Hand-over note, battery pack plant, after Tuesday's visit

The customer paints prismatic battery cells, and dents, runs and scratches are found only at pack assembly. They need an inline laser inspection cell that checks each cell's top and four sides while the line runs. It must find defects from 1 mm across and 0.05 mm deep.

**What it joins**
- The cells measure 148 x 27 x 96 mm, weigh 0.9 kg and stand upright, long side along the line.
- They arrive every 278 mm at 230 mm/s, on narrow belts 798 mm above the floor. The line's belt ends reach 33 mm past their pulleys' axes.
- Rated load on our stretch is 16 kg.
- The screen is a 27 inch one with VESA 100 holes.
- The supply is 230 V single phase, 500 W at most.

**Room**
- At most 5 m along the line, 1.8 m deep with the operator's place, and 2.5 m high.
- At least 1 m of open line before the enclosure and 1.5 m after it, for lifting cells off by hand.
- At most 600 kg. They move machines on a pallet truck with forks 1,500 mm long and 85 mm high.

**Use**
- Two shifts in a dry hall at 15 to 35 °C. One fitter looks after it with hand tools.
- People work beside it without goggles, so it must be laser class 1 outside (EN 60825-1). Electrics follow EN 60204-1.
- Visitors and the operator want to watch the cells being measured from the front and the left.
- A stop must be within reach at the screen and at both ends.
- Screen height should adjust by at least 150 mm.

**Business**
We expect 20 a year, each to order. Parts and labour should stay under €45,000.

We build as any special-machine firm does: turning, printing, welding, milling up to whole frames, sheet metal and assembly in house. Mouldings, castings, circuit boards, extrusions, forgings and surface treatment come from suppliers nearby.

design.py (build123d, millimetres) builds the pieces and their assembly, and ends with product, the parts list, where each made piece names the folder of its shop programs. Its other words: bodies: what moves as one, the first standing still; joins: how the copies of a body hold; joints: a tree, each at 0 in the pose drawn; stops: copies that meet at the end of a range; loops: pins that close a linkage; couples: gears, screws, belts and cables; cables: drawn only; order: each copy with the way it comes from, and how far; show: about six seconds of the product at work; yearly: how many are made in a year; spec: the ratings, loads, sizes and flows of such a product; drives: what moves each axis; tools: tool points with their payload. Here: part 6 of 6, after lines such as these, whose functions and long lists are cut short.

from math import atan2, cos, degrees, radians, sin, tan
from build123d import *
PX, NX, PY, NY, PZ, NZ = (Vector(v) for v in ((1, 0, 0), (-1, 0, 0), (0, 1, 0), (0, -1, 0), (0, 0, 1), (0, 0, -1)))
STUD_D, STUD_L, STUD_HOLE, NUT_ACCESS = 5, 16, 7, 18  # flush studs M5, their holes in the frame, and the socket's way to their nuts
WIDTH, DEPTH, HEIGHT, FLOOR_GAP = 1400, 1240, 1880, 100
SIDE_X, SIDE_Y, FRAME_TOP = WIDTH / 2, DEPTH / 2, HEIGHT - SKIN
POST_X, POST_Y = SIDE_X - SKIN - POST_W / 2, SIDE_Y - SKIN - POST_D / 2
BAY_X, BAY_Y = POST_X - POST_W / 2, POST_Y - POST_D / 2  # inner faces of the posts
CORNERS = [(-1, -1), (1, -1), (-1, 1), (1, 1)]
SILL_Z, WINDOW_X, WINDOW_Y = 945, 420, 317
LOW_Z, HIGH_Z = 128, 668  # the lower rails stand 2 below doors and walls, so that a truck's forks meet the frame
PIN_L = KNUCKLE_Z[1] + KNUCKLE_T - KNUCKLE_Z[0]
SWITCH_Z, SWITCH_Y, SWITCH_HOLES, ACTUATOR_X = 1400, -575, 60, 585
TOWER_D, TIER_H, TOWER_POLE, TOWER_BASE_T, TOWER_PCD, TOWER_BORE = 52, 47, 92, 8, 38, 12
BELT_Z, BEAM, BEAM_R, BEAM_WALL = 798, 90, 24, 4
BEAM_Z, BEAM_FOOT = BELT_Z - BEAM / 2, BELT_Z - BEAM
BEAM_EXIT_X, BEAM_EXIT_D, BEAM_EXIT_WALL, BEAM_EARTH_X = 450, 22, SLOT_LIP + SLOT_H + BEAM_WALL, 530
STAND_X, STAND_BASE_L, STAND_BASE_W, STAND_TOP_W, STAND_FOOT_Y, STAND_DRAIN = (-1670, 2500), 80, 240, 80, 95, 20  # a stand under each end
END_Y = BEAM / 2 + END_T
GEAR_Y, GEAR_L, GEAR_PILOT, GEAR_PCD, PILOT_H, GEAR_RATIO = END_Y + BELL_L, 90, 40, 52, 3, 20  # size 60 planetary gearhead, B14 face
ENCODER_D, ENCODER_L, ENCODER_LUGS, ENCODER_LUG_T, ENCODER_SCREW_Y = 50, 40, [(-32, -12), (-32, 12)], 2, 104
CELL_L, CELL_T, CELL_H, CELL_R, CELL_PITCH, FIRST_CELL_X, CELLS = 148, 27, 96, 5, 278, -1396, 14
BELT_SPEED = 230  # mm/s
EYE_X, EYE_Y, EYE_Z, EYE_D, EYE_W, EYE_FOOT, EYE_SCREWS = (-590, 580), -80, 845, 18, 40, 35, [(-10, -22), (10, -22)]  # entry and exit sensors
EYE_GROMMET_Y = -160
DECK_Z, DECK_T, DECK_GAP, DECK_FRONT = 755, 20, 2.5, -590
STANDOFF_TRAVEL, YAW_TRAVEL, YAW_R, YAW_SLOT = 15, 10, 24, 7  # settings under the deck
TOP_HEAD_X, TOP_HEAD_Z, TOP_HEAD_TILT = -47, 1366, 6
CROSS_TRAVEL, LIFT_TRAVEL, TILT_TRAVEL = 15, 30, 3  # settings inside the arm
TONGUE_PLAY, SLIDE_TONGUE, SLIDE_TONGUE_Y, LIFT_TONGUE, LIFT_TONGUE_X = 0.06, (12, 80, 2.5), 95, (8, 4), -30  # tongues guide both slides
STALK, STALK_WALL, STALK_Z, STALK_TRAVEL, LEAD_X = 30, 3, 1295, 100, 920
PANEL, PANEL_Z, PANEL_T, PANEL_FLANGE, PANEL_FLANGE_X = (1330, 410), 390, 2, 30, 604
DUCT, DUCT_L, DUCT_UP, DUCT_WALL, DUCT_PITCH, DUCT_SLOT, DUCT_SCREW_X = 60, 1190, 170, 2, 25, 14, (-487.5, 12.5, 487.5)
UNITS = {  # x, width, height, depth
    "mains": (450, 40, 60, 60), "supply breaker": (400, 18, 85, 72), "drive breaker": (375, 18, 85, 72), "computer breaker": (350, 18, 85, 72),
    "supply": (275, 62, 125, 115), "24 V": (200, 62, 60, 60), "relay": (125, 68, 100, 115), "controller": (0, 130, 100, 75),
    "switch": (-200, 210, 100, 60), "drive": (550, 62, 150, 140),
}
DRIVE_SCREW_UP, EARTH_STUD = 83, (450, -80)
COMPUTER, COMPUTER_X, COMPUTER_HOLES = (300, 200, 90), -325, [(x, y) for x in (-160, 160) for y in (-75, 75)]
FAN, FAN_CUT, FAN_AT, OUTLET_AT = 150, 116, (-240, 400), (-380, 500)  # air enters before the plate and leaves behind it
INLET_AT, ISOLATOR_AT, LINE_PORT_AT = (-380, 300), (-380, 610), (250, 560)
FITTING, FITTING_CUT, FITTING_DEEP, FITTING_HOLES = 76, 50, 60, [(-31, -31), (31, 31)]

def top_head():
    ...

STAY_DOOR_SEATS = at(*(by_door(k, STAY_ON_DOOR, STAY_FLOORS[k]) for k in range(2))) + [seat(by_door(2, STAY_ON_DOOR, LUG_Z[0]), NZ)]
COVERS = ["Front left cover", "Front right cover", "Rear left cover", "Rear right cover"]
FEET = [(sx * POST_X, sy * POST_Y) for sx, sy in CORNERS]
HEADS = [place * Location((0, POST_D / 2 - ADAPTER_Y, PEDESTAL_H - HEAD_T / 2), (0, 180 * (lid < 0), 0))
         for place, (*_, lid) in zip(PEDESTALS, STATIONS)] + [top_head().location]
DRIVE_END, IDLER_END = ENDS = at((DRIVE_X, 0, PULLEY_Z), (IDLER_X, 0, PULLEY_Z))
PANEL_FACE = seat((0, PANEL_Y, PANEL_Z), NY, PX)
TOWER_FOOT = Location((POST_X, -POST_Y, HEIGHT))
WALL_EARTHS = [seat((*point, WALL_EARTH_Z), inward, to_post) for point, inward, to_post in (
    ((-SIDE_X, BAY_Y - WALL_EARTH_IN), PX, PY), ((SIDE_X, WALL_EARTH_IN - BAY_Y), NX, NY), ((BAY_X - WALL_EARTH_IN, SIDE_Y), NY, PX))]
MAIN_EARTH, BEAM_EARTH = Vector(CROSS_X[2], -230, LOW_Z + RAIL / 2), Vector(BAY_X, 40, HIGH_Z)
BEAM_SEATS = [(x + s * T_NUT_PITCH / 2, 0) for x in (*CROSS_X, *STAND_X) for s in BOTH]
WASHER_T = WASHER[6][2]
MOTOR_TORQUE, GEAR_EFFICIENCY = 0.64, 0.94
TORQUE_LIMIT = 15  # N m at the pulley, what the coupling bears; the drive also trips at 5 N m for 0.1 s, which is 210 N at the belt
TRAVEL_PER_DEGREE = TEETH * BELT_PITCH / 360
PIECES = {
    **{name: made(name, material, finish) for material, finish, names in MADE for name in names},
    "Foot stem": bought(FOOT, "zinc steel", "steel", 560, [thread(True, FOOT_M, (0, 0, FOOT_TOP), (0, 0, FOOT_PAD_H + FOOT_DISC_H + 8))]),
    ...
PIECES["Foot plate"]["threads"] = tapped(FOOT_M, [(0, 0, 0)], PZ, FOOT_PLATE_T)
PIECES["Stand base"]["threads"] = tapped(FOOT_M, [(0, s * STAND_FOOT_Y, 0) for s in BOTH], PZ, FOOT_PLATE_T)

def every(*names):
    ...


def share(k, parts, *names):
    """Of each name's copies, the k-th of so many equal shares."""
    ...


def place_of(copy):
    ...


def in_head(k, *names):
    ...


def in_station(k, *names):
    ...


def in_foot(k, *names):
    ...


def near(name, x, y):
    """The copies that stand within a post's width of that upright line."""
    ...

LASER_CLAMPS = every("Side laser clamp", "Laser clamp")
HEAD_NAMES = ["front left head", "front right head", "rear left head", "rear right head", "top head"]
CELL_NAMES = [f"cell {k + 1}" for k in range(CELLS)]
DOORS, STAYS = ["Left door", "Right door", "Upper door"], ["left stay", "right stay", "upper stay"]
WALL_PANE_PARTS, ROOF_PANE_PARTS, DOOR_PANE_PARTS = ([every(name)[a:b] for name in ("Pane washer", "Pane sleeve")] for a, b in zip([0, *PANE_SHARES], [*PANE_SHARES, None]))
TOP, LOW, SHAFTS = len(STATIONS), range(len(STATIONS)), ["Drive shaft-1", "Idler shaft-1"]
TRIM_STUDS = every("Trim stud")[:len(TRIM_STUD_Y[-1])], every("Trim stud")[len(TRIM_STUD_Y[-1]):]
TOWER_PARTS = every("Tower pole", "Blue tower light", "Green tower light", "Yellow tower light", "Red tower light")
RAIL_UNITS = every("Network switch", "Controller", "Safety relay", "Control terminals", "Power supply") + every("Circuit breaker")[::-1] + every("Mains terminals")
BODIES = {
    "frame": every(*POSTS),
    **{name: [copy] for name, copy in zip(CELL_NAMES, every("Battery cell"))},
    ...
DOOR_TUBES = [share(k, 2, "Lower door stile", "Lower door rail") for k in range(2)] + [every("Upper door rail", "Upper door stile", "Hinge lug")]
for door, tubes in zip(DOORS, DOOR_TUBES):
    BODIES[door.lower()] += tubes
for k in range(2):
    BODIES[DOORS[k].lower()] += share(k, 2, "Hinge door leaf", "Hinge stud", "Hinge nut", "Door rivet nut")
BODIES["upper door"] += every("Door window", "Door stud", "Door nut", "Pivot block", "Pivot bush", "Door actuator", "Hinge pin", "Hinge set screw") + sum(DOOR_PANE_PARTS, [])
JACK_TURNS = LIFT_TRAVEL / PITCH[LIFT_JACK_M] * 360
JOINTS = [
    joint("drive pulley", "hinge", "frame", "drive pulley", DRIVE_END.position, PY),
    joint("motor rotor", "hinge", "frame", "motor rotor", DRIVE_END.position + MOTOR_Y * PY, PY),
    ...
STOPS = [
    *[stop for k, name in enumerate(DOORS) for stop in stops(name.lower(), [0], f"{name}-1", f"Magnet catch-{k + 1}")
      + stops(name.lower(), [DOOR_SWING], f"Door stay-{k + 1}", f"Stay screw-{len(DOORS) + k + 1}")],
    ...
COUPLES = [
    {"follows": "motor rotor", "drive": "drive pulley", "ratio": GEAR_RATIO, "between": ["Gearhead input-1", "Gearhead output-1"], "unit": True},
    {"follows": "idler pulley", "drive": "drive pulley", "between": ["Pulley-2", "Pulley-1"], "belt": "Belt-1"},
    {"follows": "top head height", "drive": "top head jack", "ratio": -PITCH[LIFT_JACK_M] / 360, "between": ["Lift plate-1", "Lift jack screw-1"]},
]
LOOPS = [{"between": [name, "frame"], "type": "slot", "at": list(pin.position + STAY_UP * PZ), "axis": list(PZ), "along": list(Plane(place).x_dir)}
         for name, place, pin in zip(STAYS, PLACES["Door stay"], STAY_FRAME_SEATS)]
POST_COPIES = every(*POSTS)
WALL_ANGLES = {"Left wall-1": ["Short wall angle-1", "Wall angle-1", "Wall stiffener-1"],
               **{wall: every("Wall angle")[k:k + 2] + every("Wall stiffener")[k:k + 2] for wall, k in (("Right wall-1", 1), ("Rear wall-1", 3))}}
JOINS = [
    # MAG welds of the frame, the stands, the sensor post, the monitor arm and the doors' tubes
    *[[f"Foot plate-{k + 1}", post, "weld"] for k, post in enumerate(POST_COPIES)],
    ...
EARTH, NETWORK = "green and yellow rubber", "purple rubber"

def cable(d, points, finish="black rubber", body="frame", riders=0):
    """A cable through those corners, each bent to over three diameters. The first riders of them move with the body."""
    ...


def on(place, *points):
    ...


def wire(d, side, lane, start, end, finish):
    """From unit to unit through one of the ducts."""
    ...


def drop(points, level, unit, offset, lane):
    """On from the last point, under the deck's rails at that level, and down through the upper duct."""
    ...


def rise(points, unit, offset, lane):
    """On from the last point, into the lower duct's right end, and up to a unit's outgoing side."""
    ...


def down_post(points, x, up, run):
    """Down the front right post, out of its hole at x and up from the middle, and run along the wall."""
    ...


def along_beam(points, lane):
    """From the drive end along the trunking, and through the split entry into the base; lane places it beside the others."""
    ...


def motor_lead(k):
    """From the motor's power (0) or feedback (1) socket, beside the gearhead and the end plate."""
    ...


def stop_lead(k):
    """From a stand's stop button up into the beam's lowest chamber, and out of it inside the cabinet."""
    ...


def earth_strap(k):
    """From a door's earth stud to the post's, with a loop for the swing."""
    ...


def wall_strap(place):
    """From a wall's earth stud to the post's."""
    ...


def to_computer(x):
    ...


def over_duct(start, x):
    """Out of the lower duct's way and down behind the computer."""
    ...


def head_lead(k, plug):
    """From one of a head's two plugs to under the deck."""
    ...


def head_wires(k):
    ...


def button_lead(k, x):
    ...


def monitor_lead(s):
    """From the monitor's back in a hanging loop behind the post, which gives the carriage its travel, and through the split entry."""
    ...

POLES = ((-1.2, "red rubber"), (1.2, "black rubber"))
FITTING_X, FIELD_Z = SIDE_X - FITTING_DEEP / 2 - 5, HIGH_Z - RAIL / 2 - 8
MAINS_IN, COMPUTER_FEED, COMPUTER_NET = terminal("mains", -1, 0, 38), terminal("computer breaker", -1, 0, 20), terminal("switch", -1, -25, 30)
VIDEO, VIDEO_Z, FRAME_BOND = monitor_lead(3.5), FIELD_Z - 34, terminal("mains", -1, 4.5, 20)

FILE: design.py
# Supply rails
#   230 V, 10 A: inlet, isolator, mains terminals, then one 6 A breaker each to the 24 V supply (1.2 A), the servo drive (1.6 A, 5 A peak)
#     and the computer (0.7 A). All their terminals lie under the screwed mains cover or in closed boxes.
#   Protective earth: from the inlet to a terminal of its own; from there one wire to the plate's stud and one to the frame's. Each door, each wall
#     and the beam has a strap to a stud on the frame. Every earth stud is bare and holds one lug and nothing else. The drive's cable earths the motor.
#   24 V, 10 A from the supply, by the control terminals, 2 A a circuit: controller with tower (0.8 A), safety relay (0.2 A), network switch (0.3 A),
#     filter fan (0.2 A), monitor (1.3 A), splitter board (1.4 A for the five heads) and the laser supply.
#   24 V laser supply, 0.3 A: through the safety relay's contacts and a 0.5 A fuse on the splitter to the five head boards.
#   5 V: 0.5 A made on the splitter for its line drivers and the belt encoder; 1 A made on each head board for the FPGA module and imager.
# Drivers and inputs
#   Servo motor: the servo drive, by a power cable (4 x 0.75 mm2, 6 A peak) and a feedback cable, both in the trunking. It has no brake.
#   Belt encoder: the splitter's receivers; its two tracks and the controller's trigger go on to each head in that head's 8-core cable.
#   Heads: the FPGA module reads the imager, gates the laser's modulation input and hangs on the network switch. The trigger zeroes all five counters;
#     a profile is due every 25 counts (0.19 mm), and each head lights and exposes for five of them in turn (160 us), so none sees another's line.
#   Three emergency stops, the line's stop loop, door switch and reset button: the safety relay, which cuts the drive's torque and the laser supply.
#     Nothing bypasses the door switch: heads are set with the lasers off, and their lines are read with the door shut.
# A cable's cores are drawn as one, which ends at its unit's face; plugs, ferrules and ties are left out
CABLES = [
    cable(8, [(FITTING_X, INLET_AT[0], INLET_AT[1] + FITTING_CUT / 2 - 1), (FITTING_X, ISOLATOR_AT[0], ISOLATOR_AT[1] - FITTING_CUT / 2 + 1)]),
    cable(8, [(FITTING_X, ISOLATOR_AT[0] + FITTING_CUT / 2 - 1, ISOLATOR_AT[1]), (FITTING_X, MAINS_IN[0].Y, ISOLATOR_AT[1]), (FITTING_X, MAINS_IN[0].Y, MAINS_IN[0].Z), *MAINS_IN]),
    cable(3, rise([(FITTING_X - 15, INLET_AT[0], INLET_AT[1] - FITTING_CUT / 2 + 1)], "mains", -4.5, 46), EARTH),
    cable(3, on(PANEL_FACE, (EARTH_STUD[0], -UNITS["mains"][2] / 2, 26), (*EARTH_STUD, 26), (*EARTH_STUD, STUD_L - PANEL_T)), EARTH),
    cable(3, [*FRAME_BOND[::-1], (MAIN_EARTH.X, FRAME_BOND[0].Y, FRAME_BOND[0].Z), (MAIN_EARTH.X, MAIN_EARTH.Y, FRAME_BOND[0].Z), MAIN_EARTH + STUD_L * PZ], EARTH),
    cable(3, [(BEAM_EARTH_X, 0, BEAM_FOOT - WASHER_T - 8), (BEAM_EARTH_X, 0, HIGH_Z), (BEAM_EARTH_X, BEAM_EARTH.Y, HIGH_Z), BEAM_EARTH + STUD_L * NX], EARTH),
    *[earth_strap(k) for k in range(len(DOORS))], *[wall_strap(place) for place in WALL_EARTHS],
    *[wire(5, 1, lane, ("mains", 0), (breaker, 0), "black rubber") for breaker, lane in (("supply breaker", 16), ("drive breaker", 26), ("computer breaker", 36))],
    wire(5, -1, 46, ("supply breaker", 0), ("supply", 25), "black rubber"),
    wire(5, -1, 28, ("drive breaker", 0), ("drive", 25), "black rubber"),
    cable(6, [*COMPUTER_FEED[::-1], (-300, COMPUTER_FEED[0].Y, COMPUTER_FEED[0].Z), *over_duct(COMPUTER_FEED[0], -300)]),
    cable(5, [COMPUTER_NET[1], *over_duct(COMPUTER_NET[1], COMPUTER_NET[1].X)], NETWORK),
    wire(4, 1, 20, ("supply", 0), ("24 V", 25), "blue rubber"),
    *[wire(3, -1, lane, ("24 V", offset), end, "blue rubber") for lane, offset, end in (
        (14, 0, ("relay", 25)), (26, -25, ("controller", 50)), (32, 0, ("switch", 75)), (42, 25, ("splitter", "24 V")))],
    wire(3, -1, 37, ("relay", -25), ("splitter", "laser"), "yellow rubber"),
    wire(3, -1, 50, ("relay", 0), ("drive", -25), "yellow rubber"),
    wire(3, -1, 47, ("controller", -50), ("splitter", "trigger"), "grey rubber"),
    wire(4, -1, 13, ("controller", 25), ("drive", 0), NETWORK),
    wire(4, 1, 14, ("controller", -50), ("switch", 100), NETWORK),
    *[cable(2, rise([(FITTING_X + 12 + s, FAN_AT[0] + s, FAN_AT[1] - FAN_CUT / 2 + 1)], "24 V", s, 50 + s), colour) for s, colour in POLES],
    cable(4, drop([(x, LINE_PORT_AT[0] - 16, LINE_PORT_AT[1] + 16) for x in (SIDE_X - FITTING_DEEP, BAY_X - 20)], FIELD_Z - 21, "relay", 25, 36), "yellow rubber"),
    *[cable(4, drop(stop_lead(k), FIELD_Z - 5 * k, "relay", -25 * k, 36), "yellow rubber") for k in range(len(STAND_X))],
    cable(5, drop([(x, LINE_PORT_AT[0] + 16, LINE_PORT_AT[1] + 16) for x in (SIDE_X - FITTING_DEEP, BAY_X - 20)], FIELD_Z - 6, "switch", 50, 30), NETWORK),
    *[cable(6, drop(along_beam(motor_lead(lane), lane), FIELD_Z - level, "drive", offset, 30), colour)
      for lane, level, offset, colour in ((0, 14, -25, "orange rubber"), (1, 7, 25, "black rubber"))],
    cable(5, drop(along_beam(on(DRIVE_END, (-ENCODER_D / 2, -END_Y - ENCODER_L / 2, 0), (-240, -END_Y - ENCODER_L / 2, 0), (-240, -END_Y - ENCODER_L / 2, -85)), -1),
                  FIELD_Z, "splitter", "encoder", 34), "grey rubber"),
    *[cable(4, drop([(x, EYE_Y - 45, EYE_Z), (x, EYE_GROMMET_Y, EYE_Z)], FIELD_Z, "controller", offset, 38), "grey rubber") for x, offset in zip(EYE_X, (-25, 0))],
    cable(4, drop(*down_post(button_lead(0, -3), -3, 10, 90), "controller", 25, 26), "grey rubber"),
    cable(4, drop(*down_post(button_lead(1, 3), 3, 10, 100), "relay", -25, 26), "grey rubber"),
    cable(4, drop(*down_post(button_lead(2, 9), 9, 4, 110), "relay", 0, 26), "yellow rubber"),
    cable(4, drop(*down_post([(BAY_X, SWITCH_Y, SWITCH_Z), (BAY_X + 24, SWITCH_Y, SWITCH_Z), (BAY_X + 24, SWITCH_Y, SILL_Z)], -12, 2, 70), "relay", 25, 26), "yellow rubber"),
    cable(5, drop(*down_post([*on(TOWER_FOOT, (0, 0, TOWER_POLE), (0, 0, -60), (-14, 20, -160)), (POST_X - 14, 20 - POST_Y, SILL_Z)], -6, -4, 80), "controller", 50, 26), "grey rubber"),
    cable(5, rise(monitor_lead(-3.5), "24 V", -25, 44), "black rubber", "operator station", 4),
    cable(5, [*VIDEO, (*VIDEO[-1][:2], VIDEO_Z), (COMPUTER_X + 140, VIDEO[-1][1], VIDEO_Z), (COMPUTER_X + 140, to_computer(140)[0].Y, VIDEO_Z), *to_computer(140)],
          "black rubber", "operator station", 4),
    *[cable(6, drop(head_lead(k, 1), FIELD_Z - 7 * (k % 2), "splitter", f"head {k + 1}", 34), "black rubber", HEAD_NAMES[k], 2) for k in range(len(HEADS))],
    *[cable(6, drop(head_lead(k, 0), FIELD_Z - 14 - 7 * (k % 2), "switch", DUCT_PITCH * (k - 4), 30), "black rubber", HEAD_NAMES[k], 2) for k in range(len(HEADS))],

    *[one for k in range(len(HEADS)) for one in head_wires(k)],
]


# ---------------------------------------------------------------- Order of assembly
def put(copies, way, travel):
    return {"put": copies.split(", ") if isinstance(copies, str) else copies, "from": [round(v, 5) for v in way], "travel": travel}


def bring(copy, *moves):
    return {"put": [copy], "path": [[round(v, 3) for v in move] for move in moves]}


def fit(copies, travel=40, way=PZ):
    """Screws, nuts and the like, each along its own axis; those that come the same way share a step."""
    steps = {}
    for copy in copies:
        place = place_of(copy)
        steps.setdefault(tuple(round(v, 5) + 0 for v in (place * Location(way)).position - place.position), []).append(copy)
    return [put(together, direction, travel) for direction, together in steps.items()]


def reach(copies, travel, *moves):
    """Fasteners inside the cabinet: along their own axes, and those moves out of it."""
    return [{"put": step["put"], "path": [[round(v, 3) for v in move] for move in (Vector(step["from"]) * travel, *moves)]} for step in fit(copies)]


def from_inside(copies, sideways=0):
    """Wall fasteners go in through the open front, or through the base before the floor pan shuts it. Shims are pushed in sideways."""
    steps = []
    for copy in copies:
        face = Plane(place_of(copy))
        x, y, z = face.origin
        inward = Vector(-110 if x > 0 else 110, 0, 0) if abs(x) > BAY_X else 110 * NY
        up = [(SILL_Z + 100 - z) * PZ] * (DECK_Z < z < SILL_Z + 100)
        steps.append(bring(copy, *[sideways * face.x_dir] * bool(sideways), 35 * face.z_dir, *up, inward, 700 * NZ if z < DECK_Z and y > 0 else 1400 * NY))
    return steps


def by_port(copy, *moves):
    _, y, z = place_of(copy).position + sum(moves, Vector())
    return bring(copy, *moves, (BELT_Z + 45 - z) * PZ, -y * PY, 2400 * NX)


def group(name, *steps):
    return {"group": name, "steps": list(steps)}


def studded(name, studs, *more):
    """A panel with its flush studs pressed in."""
    return group(name.lower(), {"put": [f"{name}-1"]}, *fit(studs, 30, NZ), *more)


def head_steps(k):
    def own(*names):
        return in_head(k, *names)

    face = Plane(HEADS[k])
    return [
        group(f"laser {k + 1}", {"put": [LASER_CLAMPS[k]]}, *fit(own("Line laser"), 50, NY), *fit(own("Laser set screw"))),
        group(f"camera {k + 1}", {"put": own("Lens mount")}, *fit(own("Lens"), 20, PY), *fit(own("Imager")), *fit(own("Imager screw"))),
        group(HEAD_NAMES[k], {"put": own("Head housing")}, *fit(own("Laser window", "Camera window")),
              *fit(own("Head back plate"), 30, NY), *fit(own("Head socket")), *fit(own("Head pillar", "Optics dowel"), 70),
              put(f"@laser {k + 1}", face.z_dir, 60), *fit(own("Laser clamp screw"), 60), put(f"@camera {k + 1}", face.z_dir, 60), *fit(own("Lens mount screw"), 60),
              *fit(own("FPGA module", "Board spacer"), 60), *fit(own("Head board"), 60), *fit(own("Module screw", "Head board screw"), 60),
              *fit(own("Lid seal")), *fit(own("Head lid")), *fit(own("Pillar screw", "Lid screw")), *fit(own("Head plug"))),
    ]


def station_steps(k):
    def own(*names):
        return in_station(k, *names)

    return [*fit(own("Pedestal foot")), put(f"@pedestal {k + 1}", PZ, 60), *fit(own("Adjusting plate"), 40, NZ), *fit(own("Pedestal washer")), *fit(own("Pedestal screw"), 60)]


def pedestal_group(k):
    return group(f"pedestal {k + 1}", put(f"@{HEAD_NAMES[k]}", PZ, 10), *fit(in_head(k, "Head adapter"), 30, NY), *fit(in_station(k, "Pedestal"), 40, NY),
                 *fit(in_station(k, "Low head screw"), 100), *fit(in_station(k, "Hole plug")), *fit(in_station(k, "Pedestal dowel"), 30, NZ))


def bearing(k, side):
    """The two rings and the circlip at one end of a shaft. The rear one is pressed on at the bench; the front one is drawn on by the shaft's thread."""
    return [*fit(share(2 * k + (side > 0), 4, "Bearing inner ring", "Bearing outer ring"), 70), *fit(share(2 * k + (side > 0), 4, "Circlip"), 60)]


def pulley_steps(k):
    return [*fit(share(k, 2, "Pulley key")), put(share(k, 2, "Pulley"), NY, 160), *fit(share(k, 2, "Pulley set screw"))]


def foot_steps(*feet):
    return [step for k in feet for step in (*fit(in_foot(k, "Foot lock nut"), 30, NZ), put(in_foot(k, "Foot stem", "Foot pad"), NZ, 70))]


def wall_earth(k):
    return [*fit(share(k, 3, "Wall earth stud"), 30, NZ), *fit(share(k, 3, "Wall earth nut"))]


def frame_earths(name):
    """Those between two posts come in from the front or the rear."""
    copies = every(name)
    return [*reach(copies[:len(DOORS)], 30, 100 * NY), *reach(copies[5:6], 30, 100 * PY), *fit(copies[len(DOORS):5] + copies[6:], 30)]


def door_group(k, studs, *more):
    pin = share(k, 6, "Stay washer"), share(k, 6, "Stay screw")
    return studded(DOORS[k], studs, *[put([one], PY, 40) for one in DOOR_TUBES[k]], *fit(share(k, 3, "Door earth stud")), *fit(share(k, 3, "Door earth nut")), *more,
                   *fit(pin[0]), put(share(k, 3, "Door stay"), Plane(STAY_DOOR_SEATS[k]).z_dir, 10), *fit(pin[1]), put(share(k, 3, "Handle"), NY, 30), *fit(share(k, 3, "Handle screw")))


def lower_door_group(k):
    return door_group(k, share(k, 2, "Hinge stud"), *fit(share(k, 2, "Door rivet nut")),
                      *[put(share(2 * k + n, 4, "Hinge frame leaf", "Hinge door leaf"), PY, 40) for n in range(2)], *fit(share(k, 2, "Hinge nut")))


ORDER = [
    # Frame
    {"put": every("Foot plate")}, put(POST_COPIES, PZ, 50),
    put("Lower cross rail-1, Lower cross rail-3", PZ, 100), put(every("Lower long rail"), PZ, 100), put("Lower cross rail-2", PZ, 100), put(every("Upright"), PZ, 50),
    put("Upper cross rail-1, Upper cross rail-3", PZ, 100), put(every("Upper long rail"), PZ, 100), put("Upper cross rail-2", PZ, 100),
    put(every("Deck pad", "Locating pad", "Conveyor bracket"), PZ, 50), put(every("Hinge knuckle"), PX, 120), put("Catch lug-1", NX, 30), *frame_earths("Frame earth stud"),
    put("Right top rail-1, Left top rail-1", PZ, 100), put("Rear top rail-1, Front top rail-1", PZ, 100), *fit(every("Tube cap")),
    *fit(every("Switch rivet nut", "Panel rivet nut", "Rail rivet nut", "Catch and plate rivet nut")), *frame_earths("Frame earth nut"),
    *reach(every("Hinge bush"), 30, 100 * NY), *fit(every("Deck dowel")),
    *foot_steps(*range(len(FEET))),
    # Heads and decks
    *[step for k in range(len(HEADS)) for step in head_steps(k)], *[pedestal_group(k) for k in LOW],
    group("tilt bracket", {"put": in_head(TOP, "Head adapter")}, *fit(every("Tilt plate"), 30, NY), *fit(every("Tilt plate screw"))),
    group("hanger", put("@top head", PZ, 10), put("@tilt bracket", -top_head().y_dir, 40), *fit(every("Top head screw"), 90),
          put("Lift plate-1", PY, 40), *fit(every("Tilt washer")), *fit(every("Tilt screw"))),
    group("slide", {"put": ["Slide block-1"]}, *fit(every("Lift jack screw"), 60), *fit(every("Lift jack nut"), 50)),
    group("sensor post", {"put": ["Sensor post foot-1"]}, put("Sensor post-1", PZ, 50), put("Sensor arm-1", PZ, 90), put("Brace-1", NY, 60), *fit(every("Post dowel"), 30, NZ),
          *fit(every("Arm bush")), bring("@slide", (SLIDE_TONGUE[2] + 0.5) * PZ, 200 * NY), *fit(every("Slide washer")), *fit(every("Slide screw")),
          put("@hanger", NZ, 100), *fit(every("Lift washer"), 60), *fit(every("Lift screw"), 80), *fit(every("Arm plug"))),
    group("rear deck", {"put": ["Rear deck-1"]}, *fit(every("Deck bush")[4:]), put("@sensor post", PZ, 40), *fit(every("Post screw")), *station_steps(2), *station_steps(3)),
    group("front deck", {"put": ["Front deck-1"]}, *fit(every("Deck bush")[:4]), *station_steps(0), *station_steps(1), *fit(every("Stay block")), *fit(every("Stay block screw")),
          *fit(every("Sensor bracket")), *fit(every("Sensor bracket screw")), *fit(every("Photoelectric sensor"), 40, NZ), *fit(every("Sensor nut"), 50)),
    bring("@rear deck", 280 * PZ, 300 * NY, 1500 * NX), bring("@front deck", 280 * PZ, 1500 * NX), *reach(every("Deck screw"), 300, 1500 * NX),
    put("Entry tunnel-1", PZ, 60), *fit(every("Tunnel screw")),
    group("electrical plate", {"put": ["Electrical plate-1"]}, *fit(every("Plate nut")), *fit(every("Earth stud", "Splitter standoff"), 30, NZ), *fit(every("Earth nut")),
          *fit(every("Cable duct", "DIN rail")), *fit(every("Duct screw", "Rail screw"), 80), *[put([unit], PX, 900) for unit in RAIL_UNITS],
          *fit(every("Servo drive", "Splitter board")), *fit(every("Drive screw", "Splitter screw")), *fit(every("Duct lid")),
          *fit(every("Cover spacer")), *fit(every("Mains cover"), 160), *fit(every("Mains cover screw"))),
    bring("@electrical plate", 35 * NY, 1500 * PX), *fit(every("Plate washer")), *fit(every("Plate screw")),
    group("computer", {"put": ["Computer shelf-1"]}, *fit(every("Shelf nut")), *fit(every("Computer")), *fit(every("Computer screw"))),
    bring("@computer", 20 * PZ, 800 * NX), *reach(every("Shelf screw"), 120, 900 * NX),
    # Skin
    *[step for cover, (sx, _), foot in zip(COVERS, CORNERS, FEET) for step in (studded(cover, near("Cover stud", *foot)), put(f"@{cover.lower()}", sx * PX, 120))],
    *[step for (_, sy), foot in zip(CORNERS, FEET) for step in reach(near("Cover nut", *foot), 110, sy * 120 * PY)],
    studded("Left trim", TRIM_STUDS[0]), studded("Right trim", TRIM_STUDS[1], *fit(every("Tower nut"))), put("@left trim, @right trim", PZ, 90), *fit(every("Trim nut"), 90),
    put("Side window-1", NX, 120), group("roof window", {"put": ["Roof window-1"]}, put("Roof rib-1, Pivot seat-1", NZ, 40)), put("@roof window", PZ, 90),
    group("left wall", {"put": ["Left wall-1"]}, *fit(WALL_ANGLES["Left wall-1"]), *fit(every("Wall stud"), 30, NZ), *wall_earth(0)), put("@left wall", NX, 60),
    studded("Exit tunnel", every("Tunnel stud")),
    group("right wall", {"put": ["Right wall-1"]}, *fit(WALL_ANGLES["Right wall-1"]), *wall_earth(1), put("@exit tunnel", PX, 40), *fit(every("Tunnel nut")),
          *fit(every("Filter fan", "Mains inlet", "Isolator", "Line socket", "Cable entry"), 80), *fit(share(0, 2, "Filter screw") + every("Fitting screw"), 70)),
    put("@right wall", PX, 90), *from_inside(every("Side wall shim"), 25), *from_inside(every("Side wall screw") + sum(WALL_PANE_PARTS, []) + every("Wall nut", "Post bush")),
    group("rear wall", {"put": ["Rear wall-1"]}, *fit(WALL_ANGLES["Rear wall-1"]), *fit(every("Hatch nut")), *fit(every("Hatch pin"), 30, NZ), *wall_earth(2)),
    put("@rear wall", PY, 60), *from_inside(every("Rear wall shim"), 25), *from_inside(every("Rear wall screw")),
    group("rear hatch", {"put": ["Rear hatch-1"]}, *fit(every("Outlet filter")), *fit(share(1, 2, "Filter screw")), put(every("Hatch handle"), PY, 30), *fit(every("Hatch handle screw"))),
    put("@rear hatch", PY, 60), *fit(every("Hatch screw")),
    studded("Roof", every("Roof stud")), put("@roof", PZ, 50), *reach(every("Roof screw"), 60, 150 * NZ, 1400 * NY),
    *[step for parts in ROOF_PANE_PARTS for step in fit(parts, 90)], *fit(every("Roof nut"), 90),
    # Conveyor
    group("beam", {"put": ["Conveyor beam-1"]}, put("Wear strip-2", PX, 4500), *fit(["Strip screw-2"], 80), put("Wear strip-1", NX, 4500), *fit(["Strip screw-1"]),
          put(every("Beam T-nut"), NX, 4400)),
    put("@beam", NX, 3500),
    *[step for k in range(2) for step in (group(f"stand {k + 1}", {"put": share(k, 2, "Stand base")}, put(share(k, 2, "Stand leg"), PZ, 40), put(share(k, 2, "Stand top"), PZ, 40),
                                                *foot_steps(len(FEET) + 2 * k, len(FEET) + 2 * k + 1), *fit(share(k, 2, "Stand rivet nut")),
                                                *fit(share(k, 2, "Stop box", "Stop knob")), *fit(share(k, 2, "Stop box screw"))),
                                          put(f"@stand {k + 1}", NY, 250))],
    *[step for copy, (x, _) in zip(every("Beam screw"), BEAM_SEATS)
      for step in (fit([copy]) if abs(x) > SIDE_X else reach([copy], 90, Vector(-x / 5 if abs(x) > BAY_X else 0, 0, -10), 650 * NZ))],
    *reach(every("Beam bush", "Beam earth washer"), 30, 700 * NZ), *reach(every("Beam earth screw"), 30, 700 * NZ),
    *fit(every("End plate dowel", "Trunking")), *fit(every("Trunking screw"), 60), *fit(every("Trunking lid")),
    group("drive end", {"put": ["Drive shaft-1"]}, put("Rear drive plate-1", PY, 60), *bearing(0, 1), put("Bell housing-1", PY, 50), put("Coupling-1", PY, 70),
          put(every("Gearhead", "Gearhead output", "Gearhead input"), PY, 50), *fit(every("Gearhead screw"), 100), *fit(every("Coupling set screw")),
          put(every("Servo motor", "Servo rotor"), PY, 50), *fit(every("Motor screw"), 110), *fit(every("Clamp hub screw")), *pulley_steps(0)),
    put("@drive end", PY, 200), put("Front drive plate-1", NY, 80), *bearing(0, -1), *fit(share(0, 2, "End plate washer")), *fit(share(0, 2, "End plate screw")),
    put(every("Belt encoder", "Encoder hub"), NY, 70), *fit(every("Encoder screw"), 60), *fit(every("Encoder set screw")),
    group("idler end", {"put": ["Idler shaft-1"]}, put("Rear idler plate-1", PY, 40), *bearing(1, 1), put("Bearing cap-2", PY, 30), *fit(share(1, 2, "Bearing cap screw")), *pulley_steps(1)),
    put("@idler end", PY, 150), put("Front idler plate-1", NY, 40), *bearing(1, -1), *fit(share(1, 2, "End plate washer")), *fit(share(1, 2, "End plate screw")),
    put("Bearing cap-1", NY, 30), *fit(share(0, 2, "Bearing cap screw")),
    {"put": ["Belt-1"], "in_place": "threaded"},  # it comes open, is drawn through the beam and spliced with a portable press
    put("Jack block-1", NY, 30), put("Jack block-2", PY, 30), *fit(every("Jack block screw")), *fit(every("Jack lock nut")), *fit(every("Jack screw"), 70),
    put(every("Cell guide"), PZ, 40), *fit(every("Guide screw")), *fit(every("Drive cover", "Idler cover"), 80, PX), *fit(every("Nip cover screw")),
    # Operator station, buttons and tower
    put("Wall track-1", PX, 40), *fit(every("Track screw"), 110), put(every("Track stop", "Track T-nut"), PZ, 460), *fit(every("Track stop screw")), put("Track cap-1", PZ, 30),
    group("monitor arm", {"put": ["Monitor neck-1"]}, put("Monitor arm-1", NX, 30), put("Carriage-1", NX, 30), put("Tray arm-1, VESA plate-1", NY, 30),
          put(every("Tray cheek"), PZ, 40), put("Keyboard tray-1", PZ, 40), *fit(every("Tube plug"))),
    put("@monitor arm", PX, 40), *fit(every("Carriage washer")), *fit(every("Carriage screw")),
    put(every("Monitor", "Monitor screen"), NY, 40), *fit(every("Monitor screw")), *fit(every("Keyboard", "Mouse")), *fit(every("Keyboard screw")),
    *fit(every("Start button", "Reset button", "Emergency stop button"), 60), *reach(every("Button nut"), 90, 130 * NX, 200 * NY),
    put(TOWER_PARTS, PZ, 30), *fit(every("Tower screw")),
    # Doors
    put("Door safety switch-1", NX, 30), *fit(every("Switch screw", "Magnet catch")), put("Door seal-1", NY, 30),
    *fit(every("Stay washer")[len(DOORS):]), lower_door_group(0), lower_door_group(1),
    door_group(2, every("Door stud"), put("Door window-1, Door actuator-1", PY, 40), put("Pivot block-1", PY, 30), *fit(every("Pivot bush")),
               *[step for parts in DOOR_PANE_PARTS for step in fit(parts)], *fit(every("Door nut"))),
    put("@upper door", NY, 120), bring("Hinge pin-1", (PIN_L + 20) * NZ, 100 * NY), *[by_port(screw, 60 * PY, 300 * PX) for screw in every("Hinge set screw")],
    by_port("Stay screw-6", 30 * PZ), *fit(every("Pivot pin"), 60), put("Pivot clip-1", NY, 30),
    *fit(every("Hinge screw")), *[put(f"@{door.lower()}", NY, 120) for door in DOORS[:2]],  # the screws are started first, and tightened with the doors open
    *reach(every("Stay screw")[3:5], 30, 45 * PY, 400 * NZ), put("Floor pan-1", NZ, 250), *fit(every("Pan screw"), 250),  # the cabinet stands on trestles
    put(every("Battery cell"), NX, 4200),
]


def conveyed(travel):
    """The cells lie loose on the belt and go with it."""
    return {"drive pulley": travel / TRAVEL_PER_DEGREE, **dict.fromkeys(CELL_NAMES, travel)}


product = {
    "name": "Inline laser inspection cell",
    "yearly": 20,
    "pieces": PIECES,
    "bodies": BODIES,
    "joins": JOINS,
    "joints": JOINTS,
    "stops": STOPS,
    "loops": LOOPS,
    "couples": COUPLES,
    "drives": [{"joint": "drive pulley", "by": ["Servo motor-1", "Servo rotor-1"], "rated": round(MOTOR_TORQUE * GEAR_RATIO * GEAR_EFFICIENCY),
                "peak": TORQUE_LIMIT, "speed": BELT_SPEED / TRAVEL_PER_DEGREE, "brake": False}],
    "tools": [{"on": "Belt-1", "at": [TOP_HEAD_X, 0, BELT_Z], "payload_kg": 16}],
    "cables": CABLES,
    "order": ORDER,
    "show": [{"light": True, "seconds": 0.5},
             {"move": conveyed(CELL_PITCH), "seconds": 2.4, "steady": True},
             {"move": {"top head jack": JACK_TURNS, "top head tilt": TILT_TRAVEL, "monitor height": STALK_TRAVEL,
                       **{f"{HEAD_NAMES[k]} yaw": YAW_TRAVEL for k in LOW}}, "seconds": 1.5},
             {"move": {"upper door": 90, "left door": 90, "right door": 90}, "seconds": 1.5}],
    "spec": {"size": [None, None, HEIGHT + TOWER_POLE + 4 * TIER_H], "volts": 230, "watts": 500, "mates": [["VESA plate-1", "VESA 100"]],
             "grams": 500000},
}
